**Hand-over after the visit to the door-module plant**

The customer fits glass and trim to car doors. Parts now reach the line on hand carts, and they want a low-profile automatic guided vehicle with a powered roller deck to bring them. We would build 40 a year.

**Load.** Five totes in a row, 150 kg in all. Each is 420 mm long and 670 mm wide, runs on a base 390 mm long, and has 33 mm bumpers at one end. Glass and trim stand up to 1.7 m above the floor. The totes pass end-on to a fixed conveyor 640 mm high, all five within 15 s. None may leave the deck while driving or after a power failure.

**Route.** Magnetic tape 50 mm wide, indoors, at 1 m/s, equally in both directions. The concrete has humps and hollows of 10 mm. People walk there, so ISO 3691-4 applies.

**Charging.** The station is 24 V. Its two brushes stand 140 and 220 mm above the floor and meet the vehicle's right side. It sits in a lay-by 3 m long and 1 m deep beside the lane, with no room to swing in. One charge must last an 8-hour shift.

**Size and mass.** With the deck off, the base must pass under storage frames with 350 mm of clear height, for a second use they plan. Their repair lift takes 650 kg, so that is the limit empty.

**Money.** They will pay about €48,000, so the build cost must stay below €26,000.

**Our side.** We are a sheet-metal and machine shop for special vehicles. There is €5,000 for tooling over the whole series, and one welder.

## Design

**What the load and the lay-by ask for**

Five totes with their bumpers stand at a pitch of 454 mm, so the row is 2.27 m long and the deck 2.5 m. I size the drive for the limits: 650 kg plus 150 kg. Rolling at an assumed 2 % takes 800 × 9.81 × 0.02 = 157 N. Speeding up at 0.3 m/s² takes another 240 N, about 400 N together.

**Getting sideways into the lay-by**

Two driven wheels side by side would be the cheapest layout, but such a vehicle must swing to change lanes, and 2.6 m of vehicle cannot do that in a 3 m pocket. Four steered drives could do it, at twice the motors and amplifiers. I use two, on the centre line and 1,200 mm apart, each steering ±90°, with four castors for balance. Both ends are alike, so the vehicle drives equally well both ways and most end pieces are made in pairs.

**Fitting a steered drive under 350 mm**

A motor standing on the steering bearing is the usual answer. Here the carrier's top is at 258 mm, and the gearmotor, 194 mm long with its brake and encoder, would reach 452 mm. So the gearbox lies on the wheel's axle and reaches into the 200 mm wheel. A fixed steel sleeve holds it and carries two thin bearings, and a disc with rubber-bushed pins turns the hub, so the gearbox shaft passes on only torque.

A milled aluminium cheek hangs the sleeve from a 126-tooth gear. This turns on a crossed-roller ring in a sprung carrier, and a motor beside the wheel drives it through a 21-tooth pinion.

- Wheel: 400 W at 3,000 rpm and 30:1 give 38 Nm before losses. I rate it at 25 Nm, or 25 / 0.1 = 250 N each. Two give 500 N against the 400 N needed. At 95 rpm the speed is 1.0 m/s.
- Steering: turning on the spot at full spring load takes about 0.7 × 1,940 N × 0.0175 m = 24 Nm. The drive gives 40 Nm, 70 at peak.

The wheel's cable rolls in a channel of the gear guard, which keeps it off the castors while the wheel steers.

**Holding the wheels down on a wavy floor**

With drives fixed to the chassis, a 10 mm hollow would lift a wheel off the floor. Each carrier therefore slides ±15 mm on two 20 mm shafts under two springs of 510 N. With the unit's estimated 32 kg, the wheel load is 2 × 510 + 314 = 1.33 kN. In a 10 mm hollow the springs, at 20 N/mm, leave 0.93 kN. At a friction of 0.5 that is 470 N of grip, enough to drive but a little less than the brake's 510 N, so a stop there may skid.

**One chain for 24 rollers**

Rollers at 104 mm pitch keep at least three under every tote. Motorised rollers in five zones would let totes leave singly, but nobody asks for that, and five motors and controllers work against the cost aim. One 100 W motor with a 40:1 gearbox drives all 24 by a single chain. The last tote travels 2.39 m at 0.196 m/s, which takes 12.2 s. The 6 Nm at the sprocket is 240 N at the roller surface; moving 150 kg at an assumed 5 % takes 74 N.

The chain only touches the top of each middle sprocket, so a plastic keeper holds it down. At each end a block is raised by a spring and pulled down by an electric cylinder. When power fails it stays up or rises, unless a tote stands over it.

**A deck that comes off**

Welding deck and base together would save screws but block the second use. Four tube legs stand on the base plate's side ledges instead, with 16 M10 bolts, and eight M8 screws hold the deck on them.

The deck overhangs the leg centres by 755 mm. Each aluminium beam carries about 0.54 N/mm, so the moment is 0.54 × 755² / 2 = 154 Nm and the stress about 10 MPa, where 6063-T6 yields at about 160 MPa. Steel beams and cross members of the same size would weigh some 50 kg more. The beam's section holds the axles' flats and bolts, and needs a simple extrusion die, whose price I have yet to set against the tooling budget.

**Shapes for 40 a year**

The tooling money rules out moulds and castings. The chassis is laser-cut S235, folded where that saves a weld, and welded with MIG fillets. Deck panels and rails are folded 5052 sheet. Drive parts are milled from 6061 plate or turned from C45 and bar. The gear guard and the stop shrouds, too curved or closed to fold, are sintered from nylon powder.

**Power for a shift**

Four 12 V, 60 Ah gel batteries give 24 V, 120 Ah, or 2.9 kWh. Using 80 % over 8 hours allows 288 W. Driving takes 157 N × 1 m/s / 0.7 = 224 W, at an assumed efficiency of 70 %. Half the time, with 96 W for the controls throughout, that averages 208 W. Two packs slide out through a side door on plastic runners. Copper strips at 140 and 220 mm meet the brushes and are live only when docked.

Cables cross the battery bay on a shelf and reach the noses on a strip above the drive units. The deck's harness climbs inside the far legs.

**Stopping for people**

A scanner at each nose, sensing edges at floor and deck, and stop buttons open a safety relay. It cuts the drives and drops the spring brakes. These hold 1.7 × 30 / 0.1 = 510 N per wheel, so 800 kg stops from 1 m/s in 0.39 m after an estimated 0.18 m of delay. The scanner field reaches 0.7 m. In marked docking zones the relay switches to a field of 0.1 m and holds the vehicle to 0.05 m/s, from which it stops in 10 mm.

In a sideways stop, 1,020 N at an assumed centre of gravity 0.45 m up gives 460 Nm of heel. The castors resist least when the vehicle is light. At the 720 kg that I expect loaded, they give (720 × 9.81 − 2 × 1,330) × 0.146 = 640 Nm. Empty, at 570 kg, they give 430 Nm, but the centre of gravity is then lower: at an assumed 0.3 m the heel is 310 Nm. With both drive wheels on 10 mm humps the springs add 400 N at each wheel and leave the castors only 310 Nm too, but at 0.05 m/s the vehicle carries just 570 × 0.05² / 2 = 0.7 J. Against the 2,130 N left on the castors that can lift its middle by 0.3 mm, far too little to tip it.

**Building and servicing it**

The chassis is welded and painted, and the drive units are built on the bench and raised in from below. Hoods, castors, controls, batteries, bridge and finished deck follow. For service the vehicle is lifted at four jack pads, and a drive unit drops out once its cables are unplugged and six M10 bolts are undone. Four of these are long enough to slacken the springs first.

**Check against the brief**

- Five totes, 150 kg, conveyor at 640 mm: met; the roller tops are at 640 mm.
- Unloading within 15 s: met by calculation, 12.2 s plus about 1 s for the stops.
- Totes held without power: to be tested. The springs raise the stops, unless a tote stands over one; then only the braked rollers hold it. The controller therefore keeps the wheel drives off until both stops signal that they are up, so a tote caught there has to be run or lifted clear first.
- 1 m/s both ways: met. Following the 50 mm tape, with a sensor 30 mm above the floor at each end: to be tested.
- 10 mm humps and hollows: met one at a time, with 15 mm of travel and 27 mm of clearance at the jack pads. Missed where a drive wheel is in a hollow while the castors stand on humps, or the reverse, which takes 20 mm. Each carrier needs more than 20 mm of travel either way, on softer springs still to be worked out so that a stop there stays inside the scanner field; the body may grow taller for it, with 36 mm to spare. Braking in a hollow is to be tested.
- Lay-by of 3 × 1 m: met for size, at 2,576 by 880 mm over the sensing edges. Driving in is to be tested: the 0.7 m scanner fields would see solid ends 0.2 m away, so the relay switches to the 0.1 m field there, as at the conveyor. The conveyor's feet must stand further than that from the deck edge, which is to be measured on site. The last 0.7 m to the conveyor take 14 s.
- Base under 350 mm: met, 314 mm over the cover screws. The operator panel, radio, charger link and stop buttons leave with the bridge and deck and will need new places.
- 650 kg empty: my budget was 500 kg, and the pieces add up to about 570 kg. Met on that estimate; to be weighed.
- 24 V station: met, with the strips centred at 140 and 220 mm on the right side. 8 hours: to be tested. Driving half the time is my assumption; above (288 − 96) / 224 = 86 % of the shift the charge falls short, so the customer must tell us the real share.
- ISO 3691-4: to be tested. The scanners do not see the flanks, so only sensing edges stop the vehicle sideways. From 0.1 m/s a stop would take 18 mm of delay and 4 mm of braking, against a floor edge 18 mm deep. Sideways travel is therefore held to 0.05 m/s, in marked zones, with sounders on, though docking gets slower. That takes 9 mm and 1 mm, 10 mm together, and the edge must be tested to yield further than that after it switches. Toward its ends the deck stands out beyond the floor edge and would hit a person first, so four edges 30 mm deep run along its flanks there, to be tested in the same way.
- €26,000, and €5,000 for tooling: not costed. The single chain drive, two drive units instead of four, paired end pieces and laser-cut sheet serve it. Before release we need quotes for both, and the welding hours per vehicle, to show that one welder can build 40 a year.

The model that follows still lacks the longer wheel travel. I won't release it until that is in.

design.py (build123d, millimetres) builds the pieces and their assembly, and ends with product, the parts list, where each made piece names the folder of its shop programs. Its other words: bodies: what moves as one, the first standing still; joins: how the copies of a body hold; joints: a tree, each at 0 in the pose drawn; stops: copies that meet at the end of a range; couples: gears, screws, belts and cables; rolls: how it runs on the floor; springs: their two ends; cables: drawn only; order: each copy with the way it comes from, and how far; show: about six seconds of the product at work; along: threaded on before the wire is fixed; carries: the load of its use; yearly: how many are made in a year; spec: the ratings, loads, sizes and flows of such a product; drives: what moves each axis; tools: tool points with their payload; tolerances: datums, sizes and fits that matter, by piece. Part 1 of 5:

FILE: design.py
"""Low-profile guided vehicle with a roller deck for five totes. +X is the front, -Y the panel side."""
from functools import cache
from math import acos, asin, atan2, cos, degrees, hypot, pi, radians, sin, tan

from build123d import *


CLEAR = {3: 3.4, 4: 4.5, 5: 5.5, 6: 6.6, 8: 9, 10: 11}  # clearance holes, ISO 273
EDGE_BREAK = 0.3  # on the edges of large sheet pieces that a hand meets; cut but not drawn
CORE = {3: 2.5, 4: 3.3, 5: 4.2, 6: 5, 8: 6.8, 10: 8.5}  # tap drills
PITCH = {3: 0.5, 4: 0.7, 5: 0.8, 6: 1, 8: 1.25, 10: 1.5}
UP, DOWN, FORE, AFT, FAR, NEAR = (0, 0, 1), (0, 0, -1), (1, 0, 0), (-1, 0, 0), (0, 1, 0), (0, -1, 0)


def pair(x, y):
    return [(-x, y), (x, y)]


def four(x, y, cx=0, cy=0):
    return [(cx + i * x, cy + j * y) for i in (-1, 1) for j in (-1, 1)]


def polar(r, angle):
    return r * cos(radians(angle)), r * sin(radians(angle))


def bolt_circle(d, count, start=0):
    return [polar(d / 2, start + 360 * k / count) for k in range(count)]


# Chassis. The rear end repeats the front one
BASE_Z, BASE_T = 52, 10
LEDGE_Z = BASE_Z + BASE_T
LEDGE_HALF, LEDGE_END_X, LEDGE_END_R, LEDGE_TAPER, LEDGE_BLEND = 422, 790, 322, 19, 200
EDGE_W, EDGE_Z = 18, (34, 64)
MAT_HALF, MAT_T = 255, 2
TREAD, TREAD_T, TREAD_SCREWS = (-210, 448, -420, -292), 1.5, [(-201, -385), (-201, -335), *pair(80, -303), (263, -303), (438, -410)]
LEDGE_SCREW = (-440, -385)
JACK_PAD, JACK_PAD_Y = (60, 40, 25), 382  # under the legs; they reach below the safety edge
EDGE_PLUG_AT, EDGE_PLUG, EDGE_WAY, EDGE_WAY_D = (657, -371), (55, 20, 16), (636, -344), 18
EDGE_LEAD_D, EDGE_LEAD_RUN, EDGE_LEAD_ANGLE, EDGE_CLIP_BACK = 4, 330, 17, 25  # under the base plate, round the castor, with a clip before each corner
BODY_HALF, BODY_END, BODY_TOP = 275, 770, 303
WALL, WALL_R = 4, 5
INSIDE = BODY_HALF - WALL
FIT_UP = 0.1  # gap at welded seams
SEAM, SEAM_GAP = [(-6, LEDGE_Z), (-6, 255), (-28, 269), (-28, BODY_TOP)], 1
END_CORNER, END_TIP, END_TOP = (897, 258), 935, 157
RAIL_T, RAIL_W, RAIL_END, RAIL_LOBE = 12, 50, 800, 32
RAIL_Z = BODY_TOP - RAIL_T
COVER_L, COVER_W, COVER_T = 1610, 530, 8
COVER_SCREW_X, COVER_SCREW_Y = (-697, -471, -280, -59, 59, 280, 471, 697), 236
BAND_Z, BAND_T, CORNER_BAND_L = (72, 124), 2, 100
BATTERY_BAY, DRIVE_BAY = 181, 385  # bulkheads
BULKHEAD_MID = (LEDGE_Z + RAIL_Z) / 2
WAY_D, WAY_Y, WAY_RISE, PACK_WAY_Y = 40, 120, 85, 228  # cable ways
WAY_Z, LEG_WAY_Z = BULKHEAD_MID + WAY_RISE, (200, 480)
CABLE_SHELF_Y, CABLE_SHELF_Z, CABLE_SHELF_T, CABLE_SHELF_LIP = (-140, 200), 276, 1.5, 10
DOOR_HALF, DOOR_SCREW_X, DOOR_BAND_L = 220, 207, 390  # battery door on the far side
DOOR_SCREWS = four(DOOR_SCREW_X, WAY_RISE, 0, BULKHEAD_MID)
ISOLATOR_AT = (300, 200)
SHELF_T, SHELF_START, SHELF_WAY = 12, 735, (890, 0)
SUPPORT_W, SUPPORT_T, SUPPORT_Z, SUPPORT_END = 30, 3, 290, 795  # carries the nose's cables over the drive unit
SUPPORT_KNEE, SUPPORT_CORNER = (410, 232), 17  # where it starts to climb at 45 degrees, and the slant above its leg
SPEAKER_ALONG, SPEAKER_Z, SPEAKER_SCREWS, BUTTON_ALONG = -174, 103, pair(42, 0), -105

# Hoods
HOOD_X, HOOD_T, HOOD_FLOOR_T, HOOD_SLOPE = 802, 3, 4, 14
HOOD_TOP = BODY_TOP - HOOD_T
HOOD_SCREWS = [(785, -90), (785, 90)]
KEY_ANGLE, KEY_Z = 14, 197
HOOD_PLUG, HOOD_SWITCH = (195, -88), (190, 20)  # down the slope, across
HOOD_HOLE, PANEL_HOLE = 16.5, 22.3  # for panel devices of 16 and 22 mm, IEC 60947-5-1
SCANNER_X, SCANNER_SCREWS = 990, [(0, -46), (0, 46)]
SCANNER_BODY = (70, 45)  # inside the hood: diameter, height
LAMP, LAMP_ANGLES, LAMP_Z, LAMP_WAY_D = (120, 20, 4), (-58, 58), 199, 8

# Drive units, each about its steering axis
DRIVE_X, OPENING_R, OPENING_HALF, TRAVEL = 600, 195, 60, 15
WHEEL_D, WHEEL_W, TYRE_SEAT = 200, 70, 160
WHEEL_Z = WHEEL_D / 2
WHEEL_RATIO, STEER_BOX_RATIO, CONVEYOR_RATIO = 30, 50, 40
MODULE, GEAR_TEETH, PINION_TEETH, BACKLASH = 2, 126, 21, 0.1
PINION_Y = MODULE * (GEAR_TEETH + PINION_TEETH) / 2
GEAR_Z, GEAR_T, GEAR_BORE, GEAR_LAND, GEAR_SPIGOT = 206, 12, 56, (57, 13), 16  # the land carries the inner ring: radius, height
RING_BORE, RING_D, RING_H, RING_SINK = 80, 165, 22, (9.5, 5.4)  # RU124
RING_INNER_SCREWS, RING_OUTER_SCREWS, RING_THREAD = bolt_circle(97, 10), bolt_circle(148, 10), 11
CARRIER_Z, CARRIER_T, CARRIER_R, CARRIER_LOBE, RING_SEAT, CARRIER_BORE = 238, 20, 112, 38, 3, 130
CARRIER_TOP = CARRIER_Z + CARRIER_T
CHEEK_Y, CHEEK_T, CHEEK_HALF, CHEEK_R, CHEEK_BORE, CHEEK_SHOULDER = -68, 20, 100, 68, 88, 34
CHEEK_FOOT = (50, 33)  # where the cheek meets the gear: width, height
CHEEK_SCREWS, CHEEK_DOWELS = pair(85, CHEEK_Y + CHEEK_T / 2) + pair(55, -88), pair(62, CHEEK_Y + CHEEK_T / 2)
SLEEVE_SCREWS, SINK_D, SINK = bolt_circle(114, 6), 11, 7
LUG_R, LUG_ANGLE = hypot(*CHEEK_SCREWS[1]), degrees(atan2(*CHEEK_SCREWS[1][::-1]))
STEER_RANGE, STEER_STOP = 90, 95
PIN_ANGLE = LUG_ANGLE + STEER_STOP + 2 * degrees(asin((8 + 5) / 2 / LUG_R))  # an M10 head meets a 10 mm pin
STOP_PINS, LIMIT_SWITCHES = pair(*polar(LUG_R, PIN_ANGLE)), pair(*polar(LUG_R, LUG_ANGLE + STEER_RANGE))
POSTS, POST_D, MOTOR_PLATE_Z, MOTOR_PLATE_T = pair(48, 156), 20, 190, 6
POST_SEAT = (2, 3)  # depth in the motor plate and in the carrier
POST_L = CARRIER_Z - MOTOR_PLATE_Z - MOTOR_PLATE_T + sum(POST_SEAT)
WHEEL_CABLE_D, CLIP_REACH, CLIP_WALL, CLIP_AT, CHEEK_CLIP = 12, 18, 2, (0, -178), (74, 84)
GEAR_GUARD_R, GEAR_GUARD_Z = 146, 186
GEAR_GUARD = [(124, CARRIER_Z - 4), (143, CARRIER_Z - 4, 1), (143, GEAR_GUARD_Z), (GEAR_GUARD_R, GEAR_GUARD_Z, 1.5), (GEAR_GUARD_R, CARRIER_Z), (124, CARRIER_Z)]  # radius, z
CHANNEL_R, CHANNEL_FLOOR, CHANNEL_ROOF, CHANNEL_T, CHANNEL_LIP = 169, 153, 270, 2, 6  # for the loop of the wheel's cable: inside sizes, wall, lip
CHANNEL_START, TIE_END, ROOF_START, CHANNEL_END = -105, -90, -50, 55  # degrees; the roof stays clear of the carrier
GEAR_GUARD_ARC, GEAR_GUARD_SCREWS, GEAR_GUARD_THREAD = (-115, 62), [polar(133, angle) for angle in (-105, -70, 58)], 10
SHAFT_Y, SHAFT_D, SHAFT_SPIGOT, CUP_D, SPRING_Z = 228, 20, 16, 56, 200
FOOT_T, FOOT_SCREWS = 10, [(-85, 7), (85, 7), (0, 67)]
SPRING_D, SPRING_WIRE, SPRING_COILS, SPRING_FREE = 44, 5.5, 8, 116  # 510 N each, which leaves the castors three fifths of the sprung weight
BIG = dict(d=80, box=84, motor=70, pilot=50, screws=bolt_circle(65, 4, 45), m=6, shaft=25, collar=15, tip=38.5, key=(8, 7, 20), end=10, tail=38)
SMALL = dict(d=60, box=60, motor=72, pilot=40, screws=bolt_circle(52, 4, 45), m=5, shaft=14, collar=14, tip=29.5, key=(5, 5, 14), end=6, tail=12)
BRAKED, BRAKE_L, ENCODER_L = {**SMALL, "tail": BIG["tail"]}, 26, 14
GEARBOX_Y, WHEEL_BEARING_Y, WHEEL_BEARING = 14, (-29, 2), (100, 125, 13)  # 61820-2RS
HUB_W = 16  # pinion and drive sprocket
HUB_WASHER, END_WASHER = (CLEAR[10], 40, 6), (CLEAR[6], 22, 4)  # on the shafts' ends: hole, diameter, thickness
KEYWAY = {14: (5, 9.3), 25: (8, 15.8)}  # DIN 6885: width, and depth from the axis

# Turned pieces as (radius, z)
SLEEVE_OUT = [(43.5, -52), (43.94, -51.5), (43.94, -48), (63.5, -48), (64, -47.5), (64, -37), (53, -37), (53, -29), (49.99, -29), (49.99, 25), (49, 26)]
SLEEVE_IN = [(41.5, -52), (41, -51.5), (41, GEARBOX_Y), (25.5, GEARBOX_Y), (25, 14.5), (25, 26)]
SLEEVE_GROOVE = (48.25, 15, 18.15)  # DIN 471, 100 x 3
HUB_OUT = [(79, -35), (TYRE_SEAT / 2, -34), (TYRE_SEAT / 2, 35), (83, 35), (83, 41), (82, 42)]
HUB_IN = [(63.5, -35), (62.49, -34), (62.49, -16), (59, -16), (59, 2), (62.49, 2), (62.49, 16), (63.5, 17), (63.5, 42)]
DISC_OUT, DISC_IN = [(24, 29), (25, 30), (25, 43), (82.5, 43), (83, 43.5), (83, 55.5), (82.5, 56)], [(13, 29), (12.5, 29.5), (12.5, 56)]
DRIVE_PINS, DRIVE_BUSH = bolt_circle(142, 4, 45), (8, 16, 10)  # bore, diameter, length
BUSH_POCKET_DEPTH, BUSH_VENT_D = 11, 5  # in the drive disc
CUP_OUT = [(27, 67), (27.5, 67.5), (27.5, 236), (28.04, CARRIER_Z), (28.04, CARRIER_TOP), (33, CARRIER_TOP), (33, 264), (28, 264), (28, 275.5), (27.5, RAIL_Z - TRAVEL)]
CUP_IN = [(16.5, BASE_Z + TRAVEL), (16, 67.5), (16, 192.3), (12.5, 192.3), (12.5, SPRING_Z), (24, SPRING_Z), (24, 275.5), (24.5, RAIL_Z - TRAVEL)]
CUP_GROOVE = (16.85, 70.7, 72)  # DIN 472, 32 x 1.2
BUSH_L, BUSH_SPACER = 42, (30, 1.5, 36)  # LM20UU; tube: diameter, wall, length
SHAFT_OUT = [(7.5, 43), (7.98, 43.5), (7.98, BASE_Z), (SHAFT_D / 2, BASE_Z), (SHAFT_D / 2, 300), (9, 301)]

# Castors, floor sensors, batteries and control plates
CASTOR_X, CASTOR_Y, CASTOR_D, CASTOR_TRAIL, CASTOR_H, CASTOR_ROOM = 805, 178, 100, 32, 145, 86
CASTOR_SCREWS = four(40, 52.5)
TAPE_X, TAPE_SCREW, MARKER_X, MARKER_SCREW, SENSOR_H, HUB_X = 862, 75, 822, 35, 22, 835
BATTERY, POLE_H, BATTERY_POLES = (168, 260, 178), 8, [(52, -70), (52, 70)]  # group 34
RUNNER, RUNNER_X, RUNNER_Y, RUNNER_SCREW_Y, RUNNER_SINK = (25, 6), 70, (-265, 415), (-190, 100, 395), 0.5
TRAY_X, TRAY_Z, TRAY_T, TRAY, TRAY_ENDS = 90, LEDGE_Z + RUNNER[1], 2.5, (89, 268, 30), (56, 45, 90)  # half sizes, heights
EAR_W, EAR_Y, TRAY_STOP_Y, TRAY_TRAVEL = 20, 290, 240, 340
STRAP_W, STRAP_T, STRAP_LOW, STRAP_SCREWS, HANDLE_SCREWS = 40, 4, 12, pair(12, 30), pair(44, 75)
PACK_FUSE, PACK_PLUG, PACK_PLUG_AT, PACK_SCREW_GRIP = (30, 70, 16), (81, 37, 16), (-20, 232), 8.5
PACK_FUSE_SCREWS, PACK_PLUG_SCREWS = [(0, -22), (0, 22)], [(28, -9.5), (28, 9.5)]
PLATE_X, PLATE_Z, PLATE_SIZE, MOUNTS = 286, 77, (172, 370, 4), four(70, 172)
PLATE_TOP = PLATE_Z + PLATE_SIZE[2]
MODULES = {"Wheel amplifier": (160, 44, 110, 6, 1), "Small amplifier": (130, 36, 80, 4, 1), "Converter": (130, 50, 36, 4, 1), "Safety relay": (150, 44, 90, 5, 2),
           "Brake module": (120, 24, 40, 6, 1), "Contactor": (96, 46, 70, 4, 1), "Main fuse": (120, 34, 34, 4, 1), "Logic fuse": (110, 24, 30, 4, 1),
           "Bus bar": (160, 24, 22, 7, 1), "Fuse block": (120, 24, 30, 5, 1), "Sensor hub": (126, 60, 22, 4, 3), "Deck hub": (110, 44, 22, 4, 2),
           "Deck fuse block": (110, 24, 30, 4, 1)}  # length, width, height, and columns and rows of sockets
TAB = 7  # from a module's end to its screw
LOGIC = [("Wheel amplifier", 0, 130, 0), ("Small amplifier", 0, 80, 0), ("Converter", 0, 26, 0), ("Safety relay", 0, -26, 0), ("Brake module", 0, -170, 0)]
POWER = [*LOGIC[:2], ("Contactor", -55, -5, 90), ("Contactor", 0, -5, 90), ("Contactor", 55, -5, 90),
         ("Main fuse", 0, -74, 0), ("Logic fuse", 0, -106, 0), ("Bus bar", 0, -136, 0), ("Fuse block", 0, -168, 0)]
BOARD, BOARD_SCREWS, BOARD_Y, STANDOFF_L = (140, 100, 1.6), four(65, 45) + [(0, -45), (0, 45)], -105, 10
BOARD_PLUGS, PLUG_TOP = {"J1": (-60, 0), "J2": (-32, 40), "J3": (32, 40), "J4": (60, 0), "J5": (32, -40), "J6": (-32, -40), "J8": (60, -26), "J9": (60, 26)}, 9

# Charging contacts
CONTACT_X, CONTACT_Z, CONTACT_SIZE, CONTACT_Y = -299, 180, (174, 172, 15), -405
CONTACT_RAMP, CONTACT_SCREWS = (22, 6), pair(50, 0)
STRIP, STRIP_RISE, STRIP_SUNK, STRIP_SCREW_X = (120, 30, 8), 40, 4, (-42, 0, 42)
STRIP_SLEEVE = (6.4, 12, CONTACT_SIZE[2] - STRIP_SUNK)  # takes the screw's load off the plastic: bore, diameter, length
HOUSING_T, HOUSING_DEPTH, HOUSING_FOOT = 3, 36, (92, 112)
CONTACT_WAYS, CONTACT_WAY_D, LUG_L = [(CONTACT_X, -345), (CONTACT_X, -232)], 30, 20
CONTACT_COVER, CONTACT_COVER_SCREWS = (3, 6, 120, 256), [(17, 140), (17, 228)]  # thickness, flange edge, bottom, top
PAD, PAD_RAMP, PAD_SCREWS = (130, 130, 10), (15, 5), four(26, 14)

# Bridge
LEG_X, LEG_Y, LEG = 495, 395, (90, 40, 5, 8)  # tube: width, depth, wall, corner
BRIDGE_TOP, LEG_FOOT_T, LEG_CAP_T = 547, 6, 8
LEG_Z = (LEDGE_Z + LEG_FOOT_T, BRIDGE_TOP - LEG_CAP_T)
LEG_FOOT_SCREWS, LEG_CAP_SCREWS = four(26, 20, 0, 62), pair(62, 4)
BRIDGE_HALF, BRIDGE_END, BRIDGE_T = LEG_Y + LEG[1] / 2, LEG_X + LEG[0] / 2, 4
SIDE_HALF, SIDE_Z, SIDE_ARCH, SIDE_SCREW_Z = 520, (368, 538), (262, 416), (392, 457, 522)
CROSS_HALF, CROSS_Z, CROSS_ARCH, CROSS_SCREW_Z = 410, (402, 538), (260, 448), (428, 470, 512)
DISPLAY_Z, BEZEL, DISPLAY = 475, (304, 104, 3), (276, 74)
BEZEL_SCREWS = four(145, 45) + [(0, -45), (0, 45)]
RADIO_X, RADIO_Z, RADIO_SCREWS = 338, 430, pair(73, 0)
LINK_COVER, LINK_Z, LINK_SCREW_Z, LINK_WINDOW = (108, 36, 3), (247, 400), (275, 375), (80, 325)
LINK_SCREWS, LINK_DEPTH = [(0, -28), (0, 28)], 22
PENDANT_AT, PENDANT_CORD, MAGNET = (-300, 468), 175, (50, 10)

# Deck
DECK_END, BEAM_END, BEAM_IN, BEAM_OUT, BEAM_TOP = 1250, 1218, 378, 403, 636
BEAM_WEB = BEAM_IN + 6
AXLE_D, AXLE_FLATS, AXLE_PLAY, ROLLER_Z = 14, 12, 0.2, 615
AXLE_LEDGE = (BEAM_IN - 4, ROLLER_Z - AXLE_FLATS / 2, 2.5)  # the axles' flats lie on it: edge, top, thickness
BEAM = [(BEAM_IN, BRIDGE_TOP), (BEAM_OUT, BRIDGE_TOP), (BEAM_OUT, 569), (BEAM_WEB, 588), (BEAM_WEB, 628), (BEAM_OUT, 628), (BEAM_OUT, BEAM_TOP),
        (BEAM_IN + 2, BEAM_TOP), (BEAM_IN, BEAM_TOP - 4), (BEAM_IN, AXLE_LEDGE[1]), AXLE_LEDGE[:2], (AXLE_LEDGE[0], AXLE_LEDGE[1] - AXLE_LEDGE[2]), (BEAM_IN, AXLE_LEDGE[1] - AXLE_LEDGE[2])]
ROLLERS, ROLLER_PITCH, ROLLER_D, ROLLER_WALL = 24, 104, 50, 1.5
ROLLER_X = [(k - (ROLLERS - 1) / 2) * ROLLER_PITCH for k in range(ROLLERS)]
ROLLER_TOP, ROLLER_END, TUBE_END = ROLLER_Z + ROLLER_D / 2, 372, 346
CHAIN_PITCH, CHAIN_ROLLER, CHAIN_Y, CHAIN_H, TOOTH_W = 12.7, 8.5, 358, 11.8, 7.2  # ISO 606 08B-1
CHAIN_W, CHAIN_PIN, TOOTH_CHAMFER, SPROCKET_HUB = (7.75, 14.6, 17), 4.45, (6, 1.65), 22  # between the plates, over them and over the pins
SPROCKET_TEETH, IDLER_TEETH, TOOTH_TIP, TOOTH_SEAT, TOOTH_FLANK = 15, 10, 2.2, 4.3, 30
SPROCKET_R, IDLER_R = (CHAIN_PITCH / 2 / sin(pi / n) for n in (SPROCKET_TEETH, IDLER_TEETH))
TEETH_BLANK, IDLER_BLANK = ([(hub, -TOOTH_W / 2), (tip - TOOTH_CHAMFER[0], -TOOTH_W / 2), (tip, TOOTH_CHAMFER[1] - TOOTH_W / 2),
                             (tip, TOOTH_W / 2 - TOOTH_CHAMFER[1]), (tip - TOOTH_CHAMFER[0], TOOTH_W / 2), (hub, TOOTH_W / 2)]
                            for hub, tip in ((SPROCKET_HUB, SPROCKET_R + TOOTH_TIP), (13, IDLER_R + TOOTH_TIP)))
DRIVER_OUT, DRIVER_IN = [(SPROCKET_HUB - 0.5, -11), (SPROCKET_HUB, -10.5), *TEETH_BLANK, (SPROCKET_HUB, 5)], [(7.5, -11), (7, -10.5), (7, 5)]
IDLER_OUT = [(12.5, -12), (13, -11.5), *IDLER_BLANK[:-1]]
IDLER_IN, IDLER_BEARING = [(9.5, -12), (9.5, -3.5), (10.995, -3.5), (10.995, 3.1), (11.5, TOOTH_W / 2)], (8, 22, 7)  # 608-2RS
STAND_OUT, STAND_IN = [(10, -20), (10, -13), (6, -13), (6, -3.5)], [(4.1, -20), (4.1, -3.5)]
END_IDLER, MID_IDLER, IDLER_SLOT, MOTOR_Z = (1144, 583), (54, 542), (44, 58), 470  # for a chain of 408 links
BRACKET_Y, BRACKET_T, BRACKET_X, BRACKET_FOOT, BRACKET_DEPTH, AMPLIFIER_AT = 333, 5, (-114, 135), 410, 105, (112, 495)
BRACKET_SCREW_Y = (245, 310)
GUARD_T, GUARD_X, GUARD_HALF, GUARD_Y, GUARD_Z, GUARD_SCREWS = 1.5, 664, 576, 341, 549, pair(144, 325) + pair(376, 325)
DRIVE_GUARD, DRIVE_GUARD_SCREWS = (86, 108, 381, 422, 546), four(99, 30, 0, 490)  # half widths, face, bottom, top
MEMBER_X, MEMBER, MEMBER_Z, MEMBER_SCREW = (-1040, -520, 0, 520, 1040), (50, 20), 586, 12  # 3.5 from the rollers, EN 619
NOTCH_X, NOTCH = 32, (28, 18, 6.5)  # in the members, for the sprockets' teeth: length, width, corner
MEMBER_MID = MEMBER_Z + MEMBER[1] / 2
GUIDE_TOP, GUIDE_IN, GUIDE_LIP, GUIDE_FOOT, GUIDE_T, GUIDE_R, GUIDE_SCREW_Y = 705, 345, 680, 376, 3, 4, 388
GUIDE_FLARE = (1115, 15, 106)  # the lips open toward the ends: start, angle, length
CLINCH_HOLE = 6.4  # self-clinching nuts M5
RAIL_SCREW_HOLE = 6.2  # M5, with room for 1.2 mm of pitch error along the deck
RAIL_KEY_WAY = 11  # for the key, under a domed plug
GUIDE_SLOTS, SLOT_Z, SLOT_W = [(43, 503), (547, 1020)], 666, 22
KEEPER, KEEPER_END = [(GUIDE_FOOT, 639), (395, 639), (395, 658), (350, 658), (350, 652), (GUIDE_FOOT, 652)], 1150
KEEPER_SLEEVE = (8, 1, KEEPER[2][1] - KEEPER[0][1])  # takes the screw's load off the plastic; tube: diameter, wall, length
COMB_Y, COMB_GAP = 343, 3
CORNER = [(1080, 660), (BEAM_END, 660), (BEAM_END, 610), (1243, 610), (1243, 432), (1190, 432, 20), (1080, 549)]
CORNER_X, CORNER_Z = (1102, 1190), (561, 652)
PANEL_Z, PANEL_T, PANEL_SIDE, PANEL_LIP = (437, 610), 3, 22, (25, 16)  # the lip along the roller, and beside the chain
PANEL_RETURN = 35  # stiffens the panel behind the safety edge
END_CAP_X, END_CAP, END_CAP_T = 1240, (17, 57, 49.5), 2  # depth, width, height
PANEL_DEVICES, WINDOW, WINDOW_Z = pair(195, 570), (54, 52), 532
WINDOW_SCREWS = four(63, 18)
CARRIER_STRIP, STRIP_SCREW_Y, STRIP_SCREW_Z, DECK_EDGE_Z = (800, 440, 486), (-363, -121, 121, 363), 476, 455
FLANK_STRIP, FLANK_SCREW_X, FLANK_EDGE_X, FLANK_WAY, FLANK_LEAD_Y = (600, 1226, 522, 569), (640, 900), (600, 1248), (1165, 536), 385  # where the floor edge draws in under the deck
EYE_BRACKET_X, EYE_BRACKET, EYE_BRACKET_SCREWS = 1110, (90, 664, 721, 48), pair(22, 682)
EYE_Y, EYE_H, EYE_SCREWS, RAIL_EYE_X = 370, 10, pair(12, 0), 620
EYE_LEAD, EYE_WAY_Y, EYE_WAY_D, MEMBER_WAY = 34, 377, 14, (0, 30)  # holes for the eyes' leads
LEAD_TRAY_X, LEAD_TRAY, LEAD_TRAY_T, LEAD_TRAY_SCREWS = 1060, (94, 395, 362, 533), 2, pair(25, 384)  # length, face, inner edge, bottom
DECK_HUB_Y, DECK_CLIP_Y, DECK_CLIP_D = 100, 215, 19
STOP_X, STOP_Y, STOP, STOP_ROUND, STOP_STROKE, STOP_RODS = 1150, -98, (24, 76, 52), 20, 40, [(0, -28), (0, 28)]
STOP_Z = MEMBER_Z + STOP_STROKE
STOP_BRACKET, STOP_BRACKET_SCREWS = (-135, 36, 54, 20), [(MEMBER_X[-1] - STOP_X, y) for y in (-25, 25)]
STOP_POCKET, STOP_POCKET_DEPTH, STOP_SPRING, STOP_SPRING_COILS, STOP_SPRING_FREE = 20, (16, 30), (19, 1.8), 18, 127
ROD_D, ROD_SUNK, STOP_BUSH, STOP_SEAT = 12, 10, (14, 10), 20
STOP_SLEEVE_OUT = [(10.5, -50), (11, -49.5), (11, 0), (10.015, 0), (10.015, 18), (9.5, 19)]
STOP_SLEEVE_IN = [(7.5, -50), (STOP_BUSH[0] / 2, -49.5), (STOP_BUSH[0] / 2, 18.5), (7.5, 19)]
CYLINDER_L, CYLINDER_SCREWS, CYLINDER_SINK, CYLINDER_WAY = 112, four(11.5, 11.5), (8, 4.5), 13
SHROUD, SHROUD_WALL, SHROUD_SCREWS, SHROUD_GRIP = (-29, 17, 52, 41), 3, [(0, -46), (0, 46)], 6  # 4 from the rollers, EN 619
STOP_SPRING_L = STOP_STROKE + sum(STOP_POCKET_DEPTH)
BOX_X, BOX_Y, BOX_TOP, BOX, BOX_SCREWS = -804, -290, 522, (224, 80, 124), pair(70, 0)
HANGER_T, HANGER_Y = 5, 391

# Load
TOTE, TOTE_Z, TOTE_X = (420, 670, 250), 663, [-926 + 454 * k for k in range(5)]
TUBES = [(-150, -280, 40, 977), (-103, -280, 50, 1180), (-140, 230, 50, 1180), (-64, 230, 50, 1180)]  # x, y, diameter, top


# Sketch and feature helpers
def wire_face(runs):
    """A face from (start, middle, end) arcs or sharp (point, None, point) corners, joined by straight lines."""
    edges = []
    for (a, mid, b), (c, _, _) in zip(runs, runs[1:] + runs[:1]):
        if mid is not None:
            edges.append(Edge.make_three_point_arc(a, mid, b))
        if (c - b).length > 1e-6:
            edges.append(Edge.make_line(b, c))
    face = Face(Wire(edges))
    return face if face.normal_at().Z > 0 else -face


def outline(points):
    """A polygon; a third number rounds that corner."""
    runs = []
    for before, point, after in zip(points[-1:] + points[:-1], points, points[1:] + points[:1]):
        p = Vector(point[:2])
        if len(point) == 2:
            runs.append((p, None, p))
            continue
        u, v = (Vector(before[:2]) - p).normalized(), (Vector(after[:2]) - p).normalized()
        half = acos(u.dot(v)) / 2
        reach = point[2] / tan(half)
        runs.append((p + u * reach, p + (u + v).normalized() * (point[2] / sin(half) - point[2]), p + v * reach))
    return wire_face(runs)


def wraps(circles):
    """The arcs of a band laid anticlockwise round circles (x, y, r); it passes a negative r on its back."""
    normals = [degrees(atan2(b[1] - a[1], b[0] - a[0]) - acos((a[2] - b[2]) / hypot(b[0] - a[0], b[1] - a[1])))
               for a, b in zip(circles, circles[1:] + circles[:1])]
    runs = []
    for (x, y, r), start, end in zip(circles, normals[-1:] + normals[:-1], normals):
        sweep = (end - start) % 360 - 360 * (r < 0)
        a, mid, b = (Vector(x, y) + Vector(polar(r, start + sweep * k)) for k in (0, 0.5, 1))
        runs.append((a, mid if r else None, b))
    return runs


def hull(circles):
    return wire_face(wraps(circles))


def folded(path, t, r):
    """The section of a sheet t thick that lies to the left of path, with inside bend radius r."""
    points = [Vector(p) for p in path]
    ways = [(b - a).normalized() for a, b in zip(points, points[1:])]
    right, left = [], []
    for p, u, v in zip(points, ways[:1] + ways, ways + ways[-1:]):
        q = p + Vector(-(u + v).Y, (u + v).X) * (t / (1 + u.dot(v)))
        turn = u.cross(v).Z
        radii = ((), ()) if abs(turn) < 1e-9 else ((r + t,), (r,)) if turn > 0 else ((r,), (r + t,))
        right.append((p.X, p.Y, *radii[0]))
        left.append((q.X, q.Y, *radii[1]))
    return outline(right + left[::-1])


def rect(x0, x1, y0, y1, r=0):
    return outline([(x, y, r) if r else (x, y) for x, y in ((x0, y0), (x1, y0), (x1, y1), (x0, y1))])


def holes(points, d):
    with Locations(*points):
        Circle(d / 2, mode=Mode.SUBTRACT)


def pad(face, start, end, plane=Plane.XY, mode=Mode.ADD):
    extrude(plane.offset(start) * face, end - start, dir=plane.z_dir, mode=mode)


def block(x0, x1, y0, y1, z0, z1, r=0, mode=Mode.ADD):
    pad(rect(x0, x1, y0, y1, r), z0, z1, mode=mode)


def rod(d, z0, z1, points=((0, 0),), plane=Plane.XY, mode=Mode.ADD):
    add([Solid.make_cylinder(d / 2, z1 - z0, Plane(plane.from_local_coords((*p, z0)), z_dir=plane.z_dir)) for p in points], mode=mode)


def bore(d, z0, z1, points=((0, 0),), plane=Plane.XY):
    rod(d, z0, z1, points, plane, Mode.SUBTRACT)


def turn(profile, mode=Mode.ADD):
    revolve(Plane.XZ * outline(profile), Axis.Z, mode=mode)


def drill_depth(m, depth):
    return depth + 3 * PITCH[m]


def blind(points, way, d, depth, thread=None):
    """Blind holes that end in the drill's point; with thread, that much of them is tapped to size d."""
    r, full = (CORE[d] / 2, drill_depth(d, thread)) if thread else (d / 2, depth)
    mouth = [(d / 2, 0), (d / 2, thread), (r, thread)] if thread else [(r, 0)]
    hole = Solid.revolve(Plane.XZ * outline([(0, 0), *mouth, (r, full), (0, full + r * tan(radians(31)))]), 360, Axis.Z)
    add([Plane(p, z_dir=way) * hole for p in points], mode=Mode.SUBTRACT)


def tapped(points, way, m, depth):
    blind(points, way, m, None, depth)


def keyway(d, z0, z1):
    width, depth = KEYWAY[d]
    block(0, depth, -width / 2, width / 2, z0, z1, mode=Mode.SUBTRACT)


def side(y):
    return Plane.XZ.offset(-y)


def across(x):
    return Plane.YZ.offset(x)


def gear_face(teeth):
    """Involute teeth of 20 degrees, the first centred on +X."""
    r = MODULE * teeth / 2
    base, root, tip = r * cos(radians(20)), r - 1.25 * MODULE, r + MODULE
    foot = max(base, root)

    def half(radius):
        pressure = acos(base / max(radius, base))
        return degrees((pi * MODULE / 2 - BACKLASH) / (2 * r) + tan(radians(20)) - radians(20) - tan(pressure) + pressure)

    runs = []
    for k in range(teeth):
        rise, fall = ([Vector(polar(q, 360 * k / teeth + s * half(q))) for q in (root, foot, (foot + tip) / 2, tip)] for s in (-1, 1))
        runs += [(rise[0], None, rise[0]), tuple(rise[1:]), tuple(fall[:0:-1]), (fall[0], None, fall[0])]
    return wire_face(runs)


def tooth_gap(r):
    """A sprocket's gap on +X: flank end, seat start, seat bottom, seat end, flank end."""
    x, y = polar(TOOTH_SEAT, 90 + TOOTH_FLANK)
    u, v = polar(14, TOOTH_FLANK)
    return [(r + x + u, -y - v), (r + x, -y), (r - TOOTH_SEAT, 0), (r + x, y), (r + x + u, y + v)]


def cut_teeth(teeth, r):
    a, b, c, d, e = (Vector(p) for p in tooth_gap(r))
    gap = Solid.extrude(Pos(0, 0, -TOOTH_W / 2) * wire_face([(a, None, a), (b, c, d), (e, None, e)]), (0, 0, TOOTH_W))
    for k in range(teeth):
        add(Rot(0, 0, 360 * k / teeth) * gap, mode=Mode.SUBTRACT)


def ledge_plan(grow=0):
    """The boat shape of the base plate: straight ledges, tapers and round ends."""
    half, r = LEDGE_HALF + grow, LEDGE_END_R + grow
    touch = Vector(LEDGE_END_X, 0) + Vector(polar(r, 90 - LEDGE_TAPER))
    shoulder = touch.X - (half - touch.Y) / tan(radians(LEDGE_TAPER))
    blend = LEDGE_BLEND + grow
    x, y = shoulder - blend * tan(radians(LEDGE_TAPER / 2)), half - blend
    return hull([(x, -y, blend), (LEDGE_END_X, 0, r), (x, y, blend), (-x, y, blend), (-LEDGE_END_X, 0, r), (-x, -y, blend)])


def turned_round(points):
    """Points at the front, and their twins at the rear."""
    return points + [(-x, -y) for x, y in points]


def skirt_plane(angle, z):
    return Plane(Vector(HOOD_X, 0, z) + Vector(polar(BODY_HALF, angle)), x_dir=UP, z_dir=(*polar(1, angle), 0))


END_PATH = [(BODY_END + 0.7, -BODY_HALF), (END_CORNER[0], -END_CORNER[1]), (END_TIP, 0), END_CORNER, (BODY_END + 0.7, BODY_HALF)]
END_FACET = Plane((END_TIP, 0, 0), x_dir=(END_TIP - END_CORNER[0], END_CORNER[1], 0), z_dir=(END_CORNER[1], END_CORNER[0] - END_TIP, 0))
END_FLANK = Plane((*END_PATH[0], 0), x_dir=(END_CORNER[0] - END_PATH[0][0], BODY_HALF - END_CORNER[1], 0), z_dir=(BODY_HALF - END_CORNER[1], END_PATH[0][0] - END_CORNER[0], 0))
HOOD_PLANE = Plane((HOOD_X, 0, HOOD_TOP), x_dir=(1, 0, -tan(radians(HOOD_SLOPE))), z_dir=(tan(radians(HOOD_SLOPE)), 0, 1))
KEY_PLANE = skirt_plane(KEY_ANGLE, KEY_Z)


# Chassis weldment
RUNNERS = [p for x in (-TRAY_X, TRAY_X) for p in ((x - RUNNER_X, 0), (x + RUNNER_X, 0))]
RUNNER_SCREWS, EAR_SCREWS = [(x, y) for x, _ in RUNNERS for y in RUNNER_SCREW_Y], [(x, EAR_Y) for x, _ in RUNNERS]
EDGE_CORNER = Vector(EDGE_WAY) + Vector(polar(EDGE_LEAD_RUN, EDGE_LEAD_ANGLE))
EDGE_CLIPS = [Pos(EDGE_CORNER.X, y, BASE_Z) * Rot(0, 0, angle) * Rot(180, 0, 0) * Pos(along, -CLIP_REACH)
              for y, angle, along in ((EDGE_CORNER.Y, EDGE_LEAD_ANGLE, -EDGE_CLIP_BACK), (0, -90, EDGE_CLIP_BACK))]


@cache
def make_base_plate():
    with BuildPart() as plate:
        with BuildSketch():
            add(ledge_plan())
            with Locations(*pair(DRIVE_X, 0)):  # the drive units drop out through these
                Circle(OPENING_R, mode=Mode.SUBTRACT)
                RectangleRounded(2 * OPENING_HALF, 2 * INSIDE - 4, 20, mode=Mode.SUBTRACT)
            holes(four(CASTOR_X, CASTOR_Y), 2 * CASTOR_ROOM)
            with Locations(*pair(TAPE_X, 0)):
                SlotOverall(110, 16, mode=Mode.SUBTRACT)
            holes(CONTACT_WAYS, CONTACT_WAY_D)
            holes([p for x, y in FOOT_SCREWS for p in four(DRIVE_X + x, SHAFT_Y + y)], 10)
            holes([p for x, y in LEG_FOOT_SCREWS for p in four(LEG_X + x, LEG_Y - y)], 10)
            holes(turned_round([(PLATE_X + x, y) for x, y in MOUNTS]), 6)
            holes(four(TAPE_X, TAPE_SCREW) + four(MARKER_X, MARKER_SCREW) + TREAD_SCREWS + [LEDGE_SCREW] + RUNNER_SCREWS, 5)
            holes(EAR_SCREWS, 6)
            holes(pair(TRAY_X, TRAY_STOP_Y), 8)
            holes(turned_round([EDGE_WAY]), EDGE_WAY_D)
            holes(turned_round([(clip.position.X, clip.position.Y) for clip in EDGE_CLIPS]), 5)  # under the nose mats
        extrude(amount=BASE_T)
    return plate.part


@cache
def make_jack_pad():
    with BuildPart() as piece:
        Box(*JACK_PAD)
    return piece.part


def near_wall(way):
    with BuildPart() as wall:
        with BuildSketch():
            add(outline([(way * BODY_END, LEDGE_Z), *[(x + way * SEAM_GAP / 2, z) for x, z in SEAM], (way * BODY_END, BODY_TOP)]))
        extrude(amount=WALL)
    return wall.part


@cache
def make_front_side_wall():
    return near_wall(1)


@cache
def make_rear_side_wall():
    return near_wall(-1)


@cache
def make_far_wall():
    with BuildPart() as wall:
        with BuildSketch():
            add(rect(DOOR_HALF + SEAM_GAP, BODY_END, LEDGE_Z, BODY_TOP))
            holes([(LEG_X, LEG_WAY_Z[0])], WAY_D)
            holes([ISOLATOR_AT], PANEL_HOLE)
        extrude(amount=WALL)
    return wall.part


@cache
def make_end_wall():
    with BuildPart() as wall:
        with BuildSketch(Plane.XY.offset(LEDGE_Z)):
            add(folded(END_PATH, WALL, WALL_R))
        extrude(amount=END_TOP - LEDGE_Z)
        pad(rect(SPEAKER_ALONG - 34, SPEAKER_ALONG + 34, SPEAKER_Z - 22, SPEAKER_Z + 22, 4), -WALL, 0, END_FACET, Mode.SUBTRACT)
        bore(3, -WALL, 0, [(SPEAKER_ALONG + x, SPEAKER_Z) for x, _ in SPEAKER_SCREWS], END_FACET)
        bore(PANEL_HOLE, -WALL, 0, [(BUTTON_ALONG, SPEAKER_Z)], END_FACET)
    return wall.part


@cache
def make_battery_bulkhead():
    """Its flange takes the door's screws, and its notch the cable shelf."""
    with BuildPart() as bulkhead:
        with BuildSketch():
            add(folded([(DOOR_HALF - BATTERY_BAY, INSIDE), (0, INSIDE), (0, FIT_UP - INSIDE)], WALL, WALL_R))
        extrude(amount=BULKHEAD_MID - LEDGE_Z, both=True)
        block(0, WALL, CABLE_SHELF_Y[0] - 2, CABLE_SHELF_Y[1] + 2, CABLE_SHELF_Z - BULKHEAD_MID, RAIL_Z - BULKHEAD_MID, mode=Mode.SUBTRACT)
        bore(4, 0, WALL, [(DOOR_SCREW_X - BATTERY_BAY, z) for z in (-WAY_RISE, WAY_RISE)], side(INSIDE))
    return bulkhead.part


@cache
def make_rear_battery_bulkhead():
    with BuildPart() as bulkhead:
        add(make_battery_bulkhead())
        mirror(about=Plane.YZ, mode=Mode.REPLACE)
        bore(WAY_D, -WALL, 0, [(PACK_WAY_Y, WAY_RISE)], Plane.YZ)
    return bulkhead.part


@cache
def make_cable_shelf():
    """Carries the harness across the battery bay, clear of the packs."""
    x, t = BATTERY_BAY + WALL + 2, CABLE_SHELF_T
    with BuildPart() as shelf:
        pad(folded([(-x, -CABLE_SHELF_LIP), (-x, 0), (x, 0), (x, -CABLE_SHELF_LIP)], t, t), -CABLE_SHELF_Y[1], -CABLE_SHELF_Y[0], Plane.XZ)
    return shelf.part


@cache
def make_cable_support():
    """A strip from the drive bulkhead to the castor shelf; the nose's cables are tied on it, clear of the sprung carrier."""
    (x, z), t = SUPPORT_KNEE, SUPPORT_T
    path = [(DRIVE_BAY + WALL, z), (x, z), (x + SUPPORT_Z - z, SUPPORT_Z), (SUPPORT_END - SUPPORT_CORNER, SUPPORT_Z),
            (SUPPORT_END, SUPPORT_Z - SUPPORT_CORNER), (SUPPORT_END, CASTOR_H + SHELF_T)]
    with BuildPart() as support:
        pad(folded(path, t, t), -SUPPORT_W / 2, SUPPORT_W / 2, Plane.XZ)
    return support.part


@cache
def make_drive_bulkhead():
    with BuildPart() as bulkhead:
        with BuildSketch():
            add(rect(FIT_UP - INSIDE, INSIDE - FIT_UP, LEDGE_Z, RAIL_Z))
            holes([(y, WAY_Z) for y in (-WAY_Y, 0, WAY_Y)], WAY_D)
        extrude(amount=WALL)
    return bulkhead.part


@cache
def make_top_rail():
    """Carries the cover, and the suspension springs under its two lobes."""
    with BuildPart() as rail:
        with BuildSketch():
            add(rect(-RAIL_END, RAIL_END, INSIDE - RAIL_W, INSIDE, 3))
            with Locations(*pair(DRIVE_X, SHAFT_Y)):
                Circle(RAIL_LOBE)
            holes(pair(DRIVE_X, SHAFT_Y), SHAFT_D + 0.2)
            holes([(x, COVER_SCREW_Y) for x in COVER_SCREW_X], 6)
        extrude(amount=RAIL_T)
    return rail.part


def module_screws(name, x, y, angle):
    return [(x + u, y + v) for u, v in bolt_circle(MODULES[name][0] - 2 * TAB, 2, angle)]


@cache
def make_castor_shelf():
    inset = WALL + FIT_UP
    corner = (END_CORNER[0] - inset - 0.6, END_CORNER[1] - inset + 0.6)
    half = [(SHELF_START, INSIDE - FIT_UP), (BODY_END, INSIDE - FIT_UP), (*corner, 8)]
    with BuildPart() as shelf:
        with BuildSketch():
            add(outline([*[(p[0], -p[1], *p[2:]) for p in half], (END_TIP - inset - 0.1, 0, 20), *half[::-1]]))
            holes([(DRIVE_X, 0)], 2 * OPENING_R - 10)
            holes([SHELF_WAY], WAY_D)
            holes([(CASTOR_X + x, s * CASTOR_Y + y) for x, y in CASTOR_SCREWS for s in (-1, 1)], 10)
            holes(HOOD_SCREWS, 6)
            holes(module_screws("Sensor hub", HUB_X, 0, 90), 4)
        extrude(amount=SHELF_T)
    return shelf.part


@cache
def make_contact_housing():
    half, top, r = CONTACT_SIZE[0] / 2, CONTACT_Z + CONTACT_SIZE[1] / 2, HOUSING_T
    reach, foot = HOUSING_FOOT
    with BuildPart() as housing:
        pad(folded([(-half, reach), (-half, 0), (half, 0), (half, reach)], HOUSING_T, r), LEDGE_Z, top - 2 * r - 2)
        block(-half, half, HOUSING_DEPTH, reach, foot, top, mode=Mode.SUBTRACT)
        pad(folded([(HOUSING_DEPTH, top), (0, top), (0, foot)], HOUSING_T, r), 2 * r + 2 - half, half - 2 * r - 2, Plane.YZ)
        for z in (CONTACT_Z - STRIP_RISE, CONTACT_Z + STRIP_RISE):  # room round the live screws
            pad(rect(-STRIP[0] / 2, STRIP[0] / 2, z - 16, z + 16, 10), -HOUSING_T, 0, Plane.XZ, Mode.SUBTRACT)
        bore(CLINCH_HOLE, -HOUSING_T, 0, [(x, CONTACT_Z) for x, _ in CONTACT_SCREWS], Plane.XZ)
        bore(CLEAR[3], -half, half, CONTACT_COVER_SCREWS, Plane.YZ)
    return housing.part


@cache
def make_contact_cover():
    """Shuts the housing behind the live screws."""
    half, (t, edge, low, high) = CONTACT_SIZE[0] / 2 - HOUSING_T, CONTACT_COVER
    with BuildPart() as cover:
        pad(folded([(half, edge), (half, HOUSING_DEPTH), (-half, HOUSING_DEPTH), (-half, edge)], t, t), low, high)
        bore(3, -half, half, CONTACT_COVER_SCREWS, Plane.YZ)
    return cover.part


@cache
def make_tread_plate():
    with BuildPart() as plate:
        with BuildSketch():
            add(rect(*TREAD, 3))
            holes(TREAD_SCREWS, CLEAR[5])
        extrude(amount=TREAD_T)
    return plate.part


# Hoods and covers
@cache
def make_hood_skirt():
    start, r = BODY_END + SEAM_GAP / 2, BODY_HALF
    with BuildPart() as skirt:
        with BuildSketch(Plane.XY.offset(END_TOP)):
            add(outline([(start, -r), (HOOD_X + r, -r, r), (HOOD_X + r, r, r), (start, r)]))
        extrude(amount=HOOD_TOP - END_TOP)
        split(bisect_by=HOOD_PLANE, keep=Keep.BOTTOM)
        outside = Shell([f for f in skirt.faces() if abs(f.normal_at().Z) < 0.01 and f.normal_at().X > -0.5])
        add(Solid.thicken(outside, -HOOD_T), mode=Mode.REPLACE)
        bore(HOOD_HOLE, -2 * HOOD_T, 0, plane=KEY_PLANE)
        for angle in LAMP_ANGLES:
            bore(LAMP_WAY_D, -2 * HOOD_T, 0, plane=skirt_plane(angle, LAMP_Z))
    return skirt.part


@cache
def make_hood_top():
    r = BODY_HALF - 1  # leaves an open corner for the weld
    with BuildPart() as top:
        with BuildSketch():
            Ellipse(r / cos(radians(HOOD_SLOPE)), r)
            split(bisect_by=Plane.YZ)
            holes([HOOD_PLUG, HOOD_SWITCH], HOOD_HOLE)
        extrude(amount=HOOD_T)
    return top.part


@cache
def make_hood_floor():
    r = BODY_HALF - HOOD_T - FIT_UP
    with BuildPart() as floor:
        with BuildSketch():
            add(outline([(BODY_END + 2, -r), (HOOD_X + r, -r, r), (HOOD_X + r, r, r), (BODY_END + 2, r)]))
            add(rect(DRIVE_X, END_TIP - 15, -68, 68, 20), mode=Mode.SUBTRACT)
            holes(HOOD_SCREWS, CLEAR[6])
            holes([(SCANNER_X, y) for _, y in SCANNER_SCREWS], 4)
            holes([(SCANNER_X, 0)], SCANNER_BODY[0] + 2)
        extrude(amount=HOOD_FLOOR_T)
    return floor.part


@cache
def make_top_cover():
    with BuildPart() as cover:
        with BuildSketch():
            RectangleRounded(COVER_L, COVER_W, 8)
            holes([(x, s * COVER_SCREW_Y) for x in COVER_SCREW_X for s in (-1, 1)], CLEAR[6])
        extrude(amount=COVER_T)
    return cover.part


@cache
def make_battery_door():
    with BuildPart() as door:
        with BuildSketch():
            add(rect(-DOOR_HALF, DOOR_HALF, LEDGE_Z + SEAM_GAP, BODY_TOP - SEAM_GAP, 3))
            add(rect(-BATTERY_BAY, BATTERY_BAY, BASE_Z, TRAY_Z + TRAY_T + SEAM_GAP, 3), mode=Mode.SUBTRACT)
            holes(DOOR_SCREWS, CLEAR[4])
            with Locations(*pair(TRAY_X, TRAY_Z + HANDLE_SCREWS[1][1])):  # for the trays' handles
                RectangleRounded(2 * HANDLE_SCREWS[1][0] + 16, 16, 3, mode=Mode.SUBTRACT)
            with Locations((0, 200)), GridLocations(130, 20, 2, 4):  # vents for the batteries
                SlotOverall(100, 6, mode=Mode.SUBTRACT)
        extrude(amount=WALL)
    return door.part


def band(length):
    with BuildPart() as strip:
        with BuildSketch():
            Rectangle(length, BAND_Z[1] - BAND_Z[0])
        extrude(amount=BAND_T)
    return strip.part


@cache
def make_side_band():
    return band(2 * BODY_END)


@cache
def make_far_band():
    return band(BODY_END - DOOR_HALF - SEAM_GAP)


@cache
def make_door_band():
    return band(DOOR_BAND_L)


@cache
def make_corner_band():
    return band(CORNER_BAND_L)

@cache
def make_nose_mat():
    x = END_CORNER[0] + 1
    with BuildPart() as mat:
        with BuildSketch():
            add(ledge_plan(-FIT_UP))
            add(outline([(x, -MAT_HALF), (DECK_END, -MAT_HALF), (DECK_END, MAT_HALF), (x, MAT_HALF), (END_TIP + 1, 0)]), mode=Mode.INTERSECT)
        extrude(amount=MAT_T)
    return mat.part


@cache
def make_tray_runner():
    w, t = RUNNER
    screws = [(0, y) for y in RUNNER_SCREW_Y]
    with BuildPart() as runner:
        block(-w / 2, w / 2, *RUNNER_Y, 0, t)
        bore(CLEAR[6], 0, t, [(0, EAR_Y)])
        bore(CLEAR[5], 0, t, screws)
        countersink(screws, 5, t, RUNNER_SINK)
    return runner.part


@cache
def make_battery_tray():
    """Its slot rides on a screw's head, which stops the pack while its weight is still over the runners; two ears screw it down."""
    (x, y, h), (half, low, high), t = TRAY, TRAY_ENDS, TRAY_T
    floor = y - 2 * t - 2
    with BuildPart() as tray:
        pad(folded([(-x, h), (-x, 0), (x, 0), (x, h)], t, t), -floor, floor, Plane.XZ)
        pad(folded([(-y, low), (-y, 0), (y, 0), (y, high)], t, t), -half, half, Plane.YZ)
        for u in (-RUNNER_X, RUNNER_X):
            block(u - EAR_W / 2, u + EAR_W / 2, 0, EAR_Y + EAR_W / 2, 0, t, 4)
        bore(CLEAR[6], 0, t, pair(RUNNER_X, EAR_Y))
        with BuildSketch():
            with Locations((0, TRAY_STOP_Y - TRAY_TRAVEL / 2)):
                SlotCenterToCenter(TRAY_TRAVEL, CAP_HEAD[8] + 1, rotation=90)
        extrude(amount=t, mode=Mode.SUBTRACT)
        with BuildSketch(Plane.XZ):
            with Locations(*STRAP_SCREWS):
                SlotCenterToCenter(6, CLEAR[4], rotation=90)
        extrude(amount=y, both=True, mode=Mode.SUBTRACT)
        bore(CLEAR[5], 0, t, HANDLE_SCREWS, side(y))
    return tray.part


STRAP_TAPS = PACK_FUSE_SCREWS + [(PACK_PLUG_AT[0] + x, PACK_PLUG_AT[1] + y) for x, y in PACK_PLUG_SCREWS]


@cache
def make_battery_strap():
    """Pressed down on both batteries and screwed in the tray's slots; it carries the fuse and the plug."""
    t = STRAP_T
    y, top = TRAY[1] - TRAY_T - t, TRAY_T + BATTERY[2]
    with BuildPart() as strap:
        pad(folded([(-y, STRAP_LOW), (-y, top), (y, top), (y, STRAP_LOW)], t, t), -STRAP_W / 2, STRAP_W / 2, Plane.YZ)
        bore(4, -y - t, y + t, STRAP_SCREWS, Plane.XZ)
        bore(4, top, top + t, STRAP_TAPS)
    return strap.part


def control_plate(modules, standoffs):
    with BuildPart() as plate:
        with BuildSketch():
            RectangleRounded(*PLATE_SIZE[:2], 6)
            holes(MOUNTS, CLEAR[6])
            holes([p for module in modules for p in module_screws(*module)], 4)
            if standoffs:
                holes(standoffs, 4.2)
        extrude(amount=PLATE_SIZE[2])
    return plate.part


@cache
def make_logic_plate():
    return control_plate(LOGIC, [(x, BOARD_Y + y) for x, y in BOARD_SCREWS])


@cache
def make_power_plate():
    return control_plate(POWER, [])


def bare_board():
    with BuildPart() as board:
        with BuildSketch():
            Rectangle(*BOARD[:2])
            holes(BOARD_SCREWS, 3.2)
        extrude(amount=BOARD[2])
    return board.part


@cache
def make_controller_board():
    return bare_board()


@cache
def make_deck_board():
    return bare_board()


# Drive unit
def turned(outside, inside):
    with BuildPart() as piece:
        turn(outside + inside[::-1])
    return piece.part


def tube(d, wall, length):
    with BuildPart() as piece:
        rod(d, 0, length)
        bore(d - 2 * wall, 0, length)
    return piece.part


def washer(hole, d, t):
    with BuildPart() as piece:
        with BuildSketch():
            Circle(d / 2)
            holes([(0, 0)], hole)
        extrude(amount=t)
    return piece.part


@cache
def make_hub_washer():
    return washer(*HUB_WASHER)


@cache
def make_end_washer():
    return washer(*END_WASHER)


@cache
def make_wheel_sleeve():
    """Holds the gearbox inside; the inner rings of the two wheel bearings slide on its seat, g6."""
    r, z0, z1 = SLEEVE_GROOVE
    end = SLEEVE_OUT[-1][1]
    with BuildPart() as sleeve:
        turn(SLEEVE_OUT + SLEEVE_IN[::-1])
        turn([(r, z0), (r + 5, z0), (r + 5, z1), (r, z1)], Mode.SUBTRACT)
        bore(6, SLEEVE_OUT[2][1], SLEEVE_OUT[5][1], SLEEVE_SCREWS)
        bore(CLEAR[6], GEARBOX_Y, end, BIG["screws"])
        bore(SINK_D, end - SINK, end, BIG["screws"])
    return sleeve.part


@cache
def make_wheel_hub():
    """The outer rings are pressed in from either side, M7, against the rib."""
    with BuildPart() as hub:
        turn(HUB_OUT + HUB_IN[::-1])
        blind([(*p, HUB_OUT[-1][1]) for p in DRIVE_PINS], DOWN, 8, DOWEL_DEPTH)
    return hub.part


@cache
def make_drive_disc():
    """Keyed to the gearbox; it turns the hub through pins in rubber bushes, and passes on nothing but torque."""
    with BuildPart() as disc:
        turn(DISC_OUT + DISC_IN[::-1])
        keyway(BIG["shaft"], DISC_IN[0][1], DISC_IN[-1][1])
        bore(DRIVE_BUSH[1], DISC_OUT[2][1], DISC_OUT[2][1] + BUSH_POCKET_DEPTH, DRIVE_PINS)  # their floors keep bushes and pins in
        bore(BUSH_VENT_D, DISC_OUT[2][1], DISC_OUT[-1][1], DRIVE_PINS)
    return disc.part


CHEEK_RISE = GEAR_Z - WHEEL_Z
CHEEK = [(0, 0, CHEEK_R), (CHEEK_HALF - 10, CHEEK_RISE - CHEEK_SHOULDER, 10), (CHEEK_HALF - 3, CHEEK_RISE - 3, 3),
         (3 - CHEEK_HALF, CHEEK_RISE - 3, 3), (10 - CHEEK_HALF, CHEEK_RISE - CHEEK_SHOULDER, 10)]
CHEEK_THREAD, DOWEL_DEPTH, DOWEL_DRILL, CLIP_THREAD = 21, 14, 7.9, 12
CHEEK_TAPS, CHEEK_PINS = ([(x, CHEEK_RISE, CHEEK_Y + CHEEK_T - y) for x, y in points] for points in (CHEEK_SCREWS, CHEEK_DOWELS))


@cache
def make_wheel_cheek():
    width, height = CHEEK_FOOT
    with BuildPart() as cheek:
        with BuildSketch():
            add(hull(CHEEK))
            holes([(0, 0)], CHEEK_BORE)
            holes(SLEEVE_SCREWS, CLEAR[6])
        extrude(amount=width)
        block(-CHEEK_HALF, CHEEK_HALF, -CHEEK_R, CHEEK_RISE - height, CHEEK_T, width, mode=Mode.SUBTRACT)
        bore(SINK_D, CHEEK_T - SINK, CHEEK_T, SLEEVE_SCREWS)
        tapped(CHEEK_TAPS, NEAR, 10, CHEEK_THREAD)
        blind(CHEEK_PINS, NEAR, 8, DOWEL_DEPTH)
        tapped([(*CHEEK_CLIP, width)], DOWN, 5, CLIP_THREAD)
    return cheek.part


GEAR_PILOT = [(GEAR_LAND[0], GEAR_T), GEAR_LAND, (RING_BORE / 2 - 0.02, GEAR_LAND[1]), (RING_BORE / 2 - 0.02, GEAR_SPIGOT - 0.5), (RING_BORE / 2 - 0.5, GEAR_SPIGOT)]


@cache
def make_steering_gear():
    """Screwed to its cheek, it is reamed with it for both dowels, 8 H7; the two stay a pair."""
    with BuildPart() as gear:
        with BuildSketch():
            add(gear_face(GEAR_TEETH))
            holes(CHEEK_SCREWS, CLEAR[10])
            holes(CHEEK_DOWELS, 8)
        extrude(amount=GEAR_T)
        turn([(0, GEAR_T), *GEAR_PILOT, (0, GEAR_SPIGOT)])
        bore(GEAR_BORE, 0, GEAR_SPIGOT)
        bore(5, 0, GEAR_LAND[1], RING_INNER_SCREWS)
    return gear.part


@cache
def make_steering_pinion():
    r = SMALL["shaft"] / 2
    with BuildPart() as pinion:
        with BuildSketch():
            add(gear_face(PINION_TEETH))
        extrude(amount=HUB_W)
        turn([(0, 0), (r + 0.5, 0), (r, 0.5), (r, HUB_W), (0, HUB_W)], Mode.SUBTRACT)
        keyway(SMALL["shaft"], 0, HUB_W)
    return pinion.part


CARRIER = [(0, -SHAFT_Y, CARRIER_LOBE), (0, 0, CARRIER_R), (0, SHAFT_Y, CARRIER_LOBE), (0, 0, CARRIER_R)]


@cache
def make_carrier():
    with BuildPart() as carrier:
        with BuildSketch():
            add(hull(CARRIER))
            holes([(0, 0)], CARRIER_BORE)
            holes([(0, -SHAFT_Y), (0, SHAFT_Y)], CUP_D)
            holes(STOP_PINS, 10)
            holes(LIMIT_SWITCHES, 12)
            holes(POSTS, 8)
            holes([CLIP_AT], 5)
        extrude(amount=CARRIER_T)
        bore(RING_D + 0.05, 0, RING_SEAT)
        bore(POST_D, 0, POST_SEAT[1], POSTS)
        tapped([(*p, RING_SEAT) for p in RING_OUTER_SCREWS], UP, 5, RING_THREAD)
        tapped([(*p, 0) for p in GEAR_GUARD_SCREWS], UP, 4, GEAR_GUARD_THREAD)
    return carrier.part
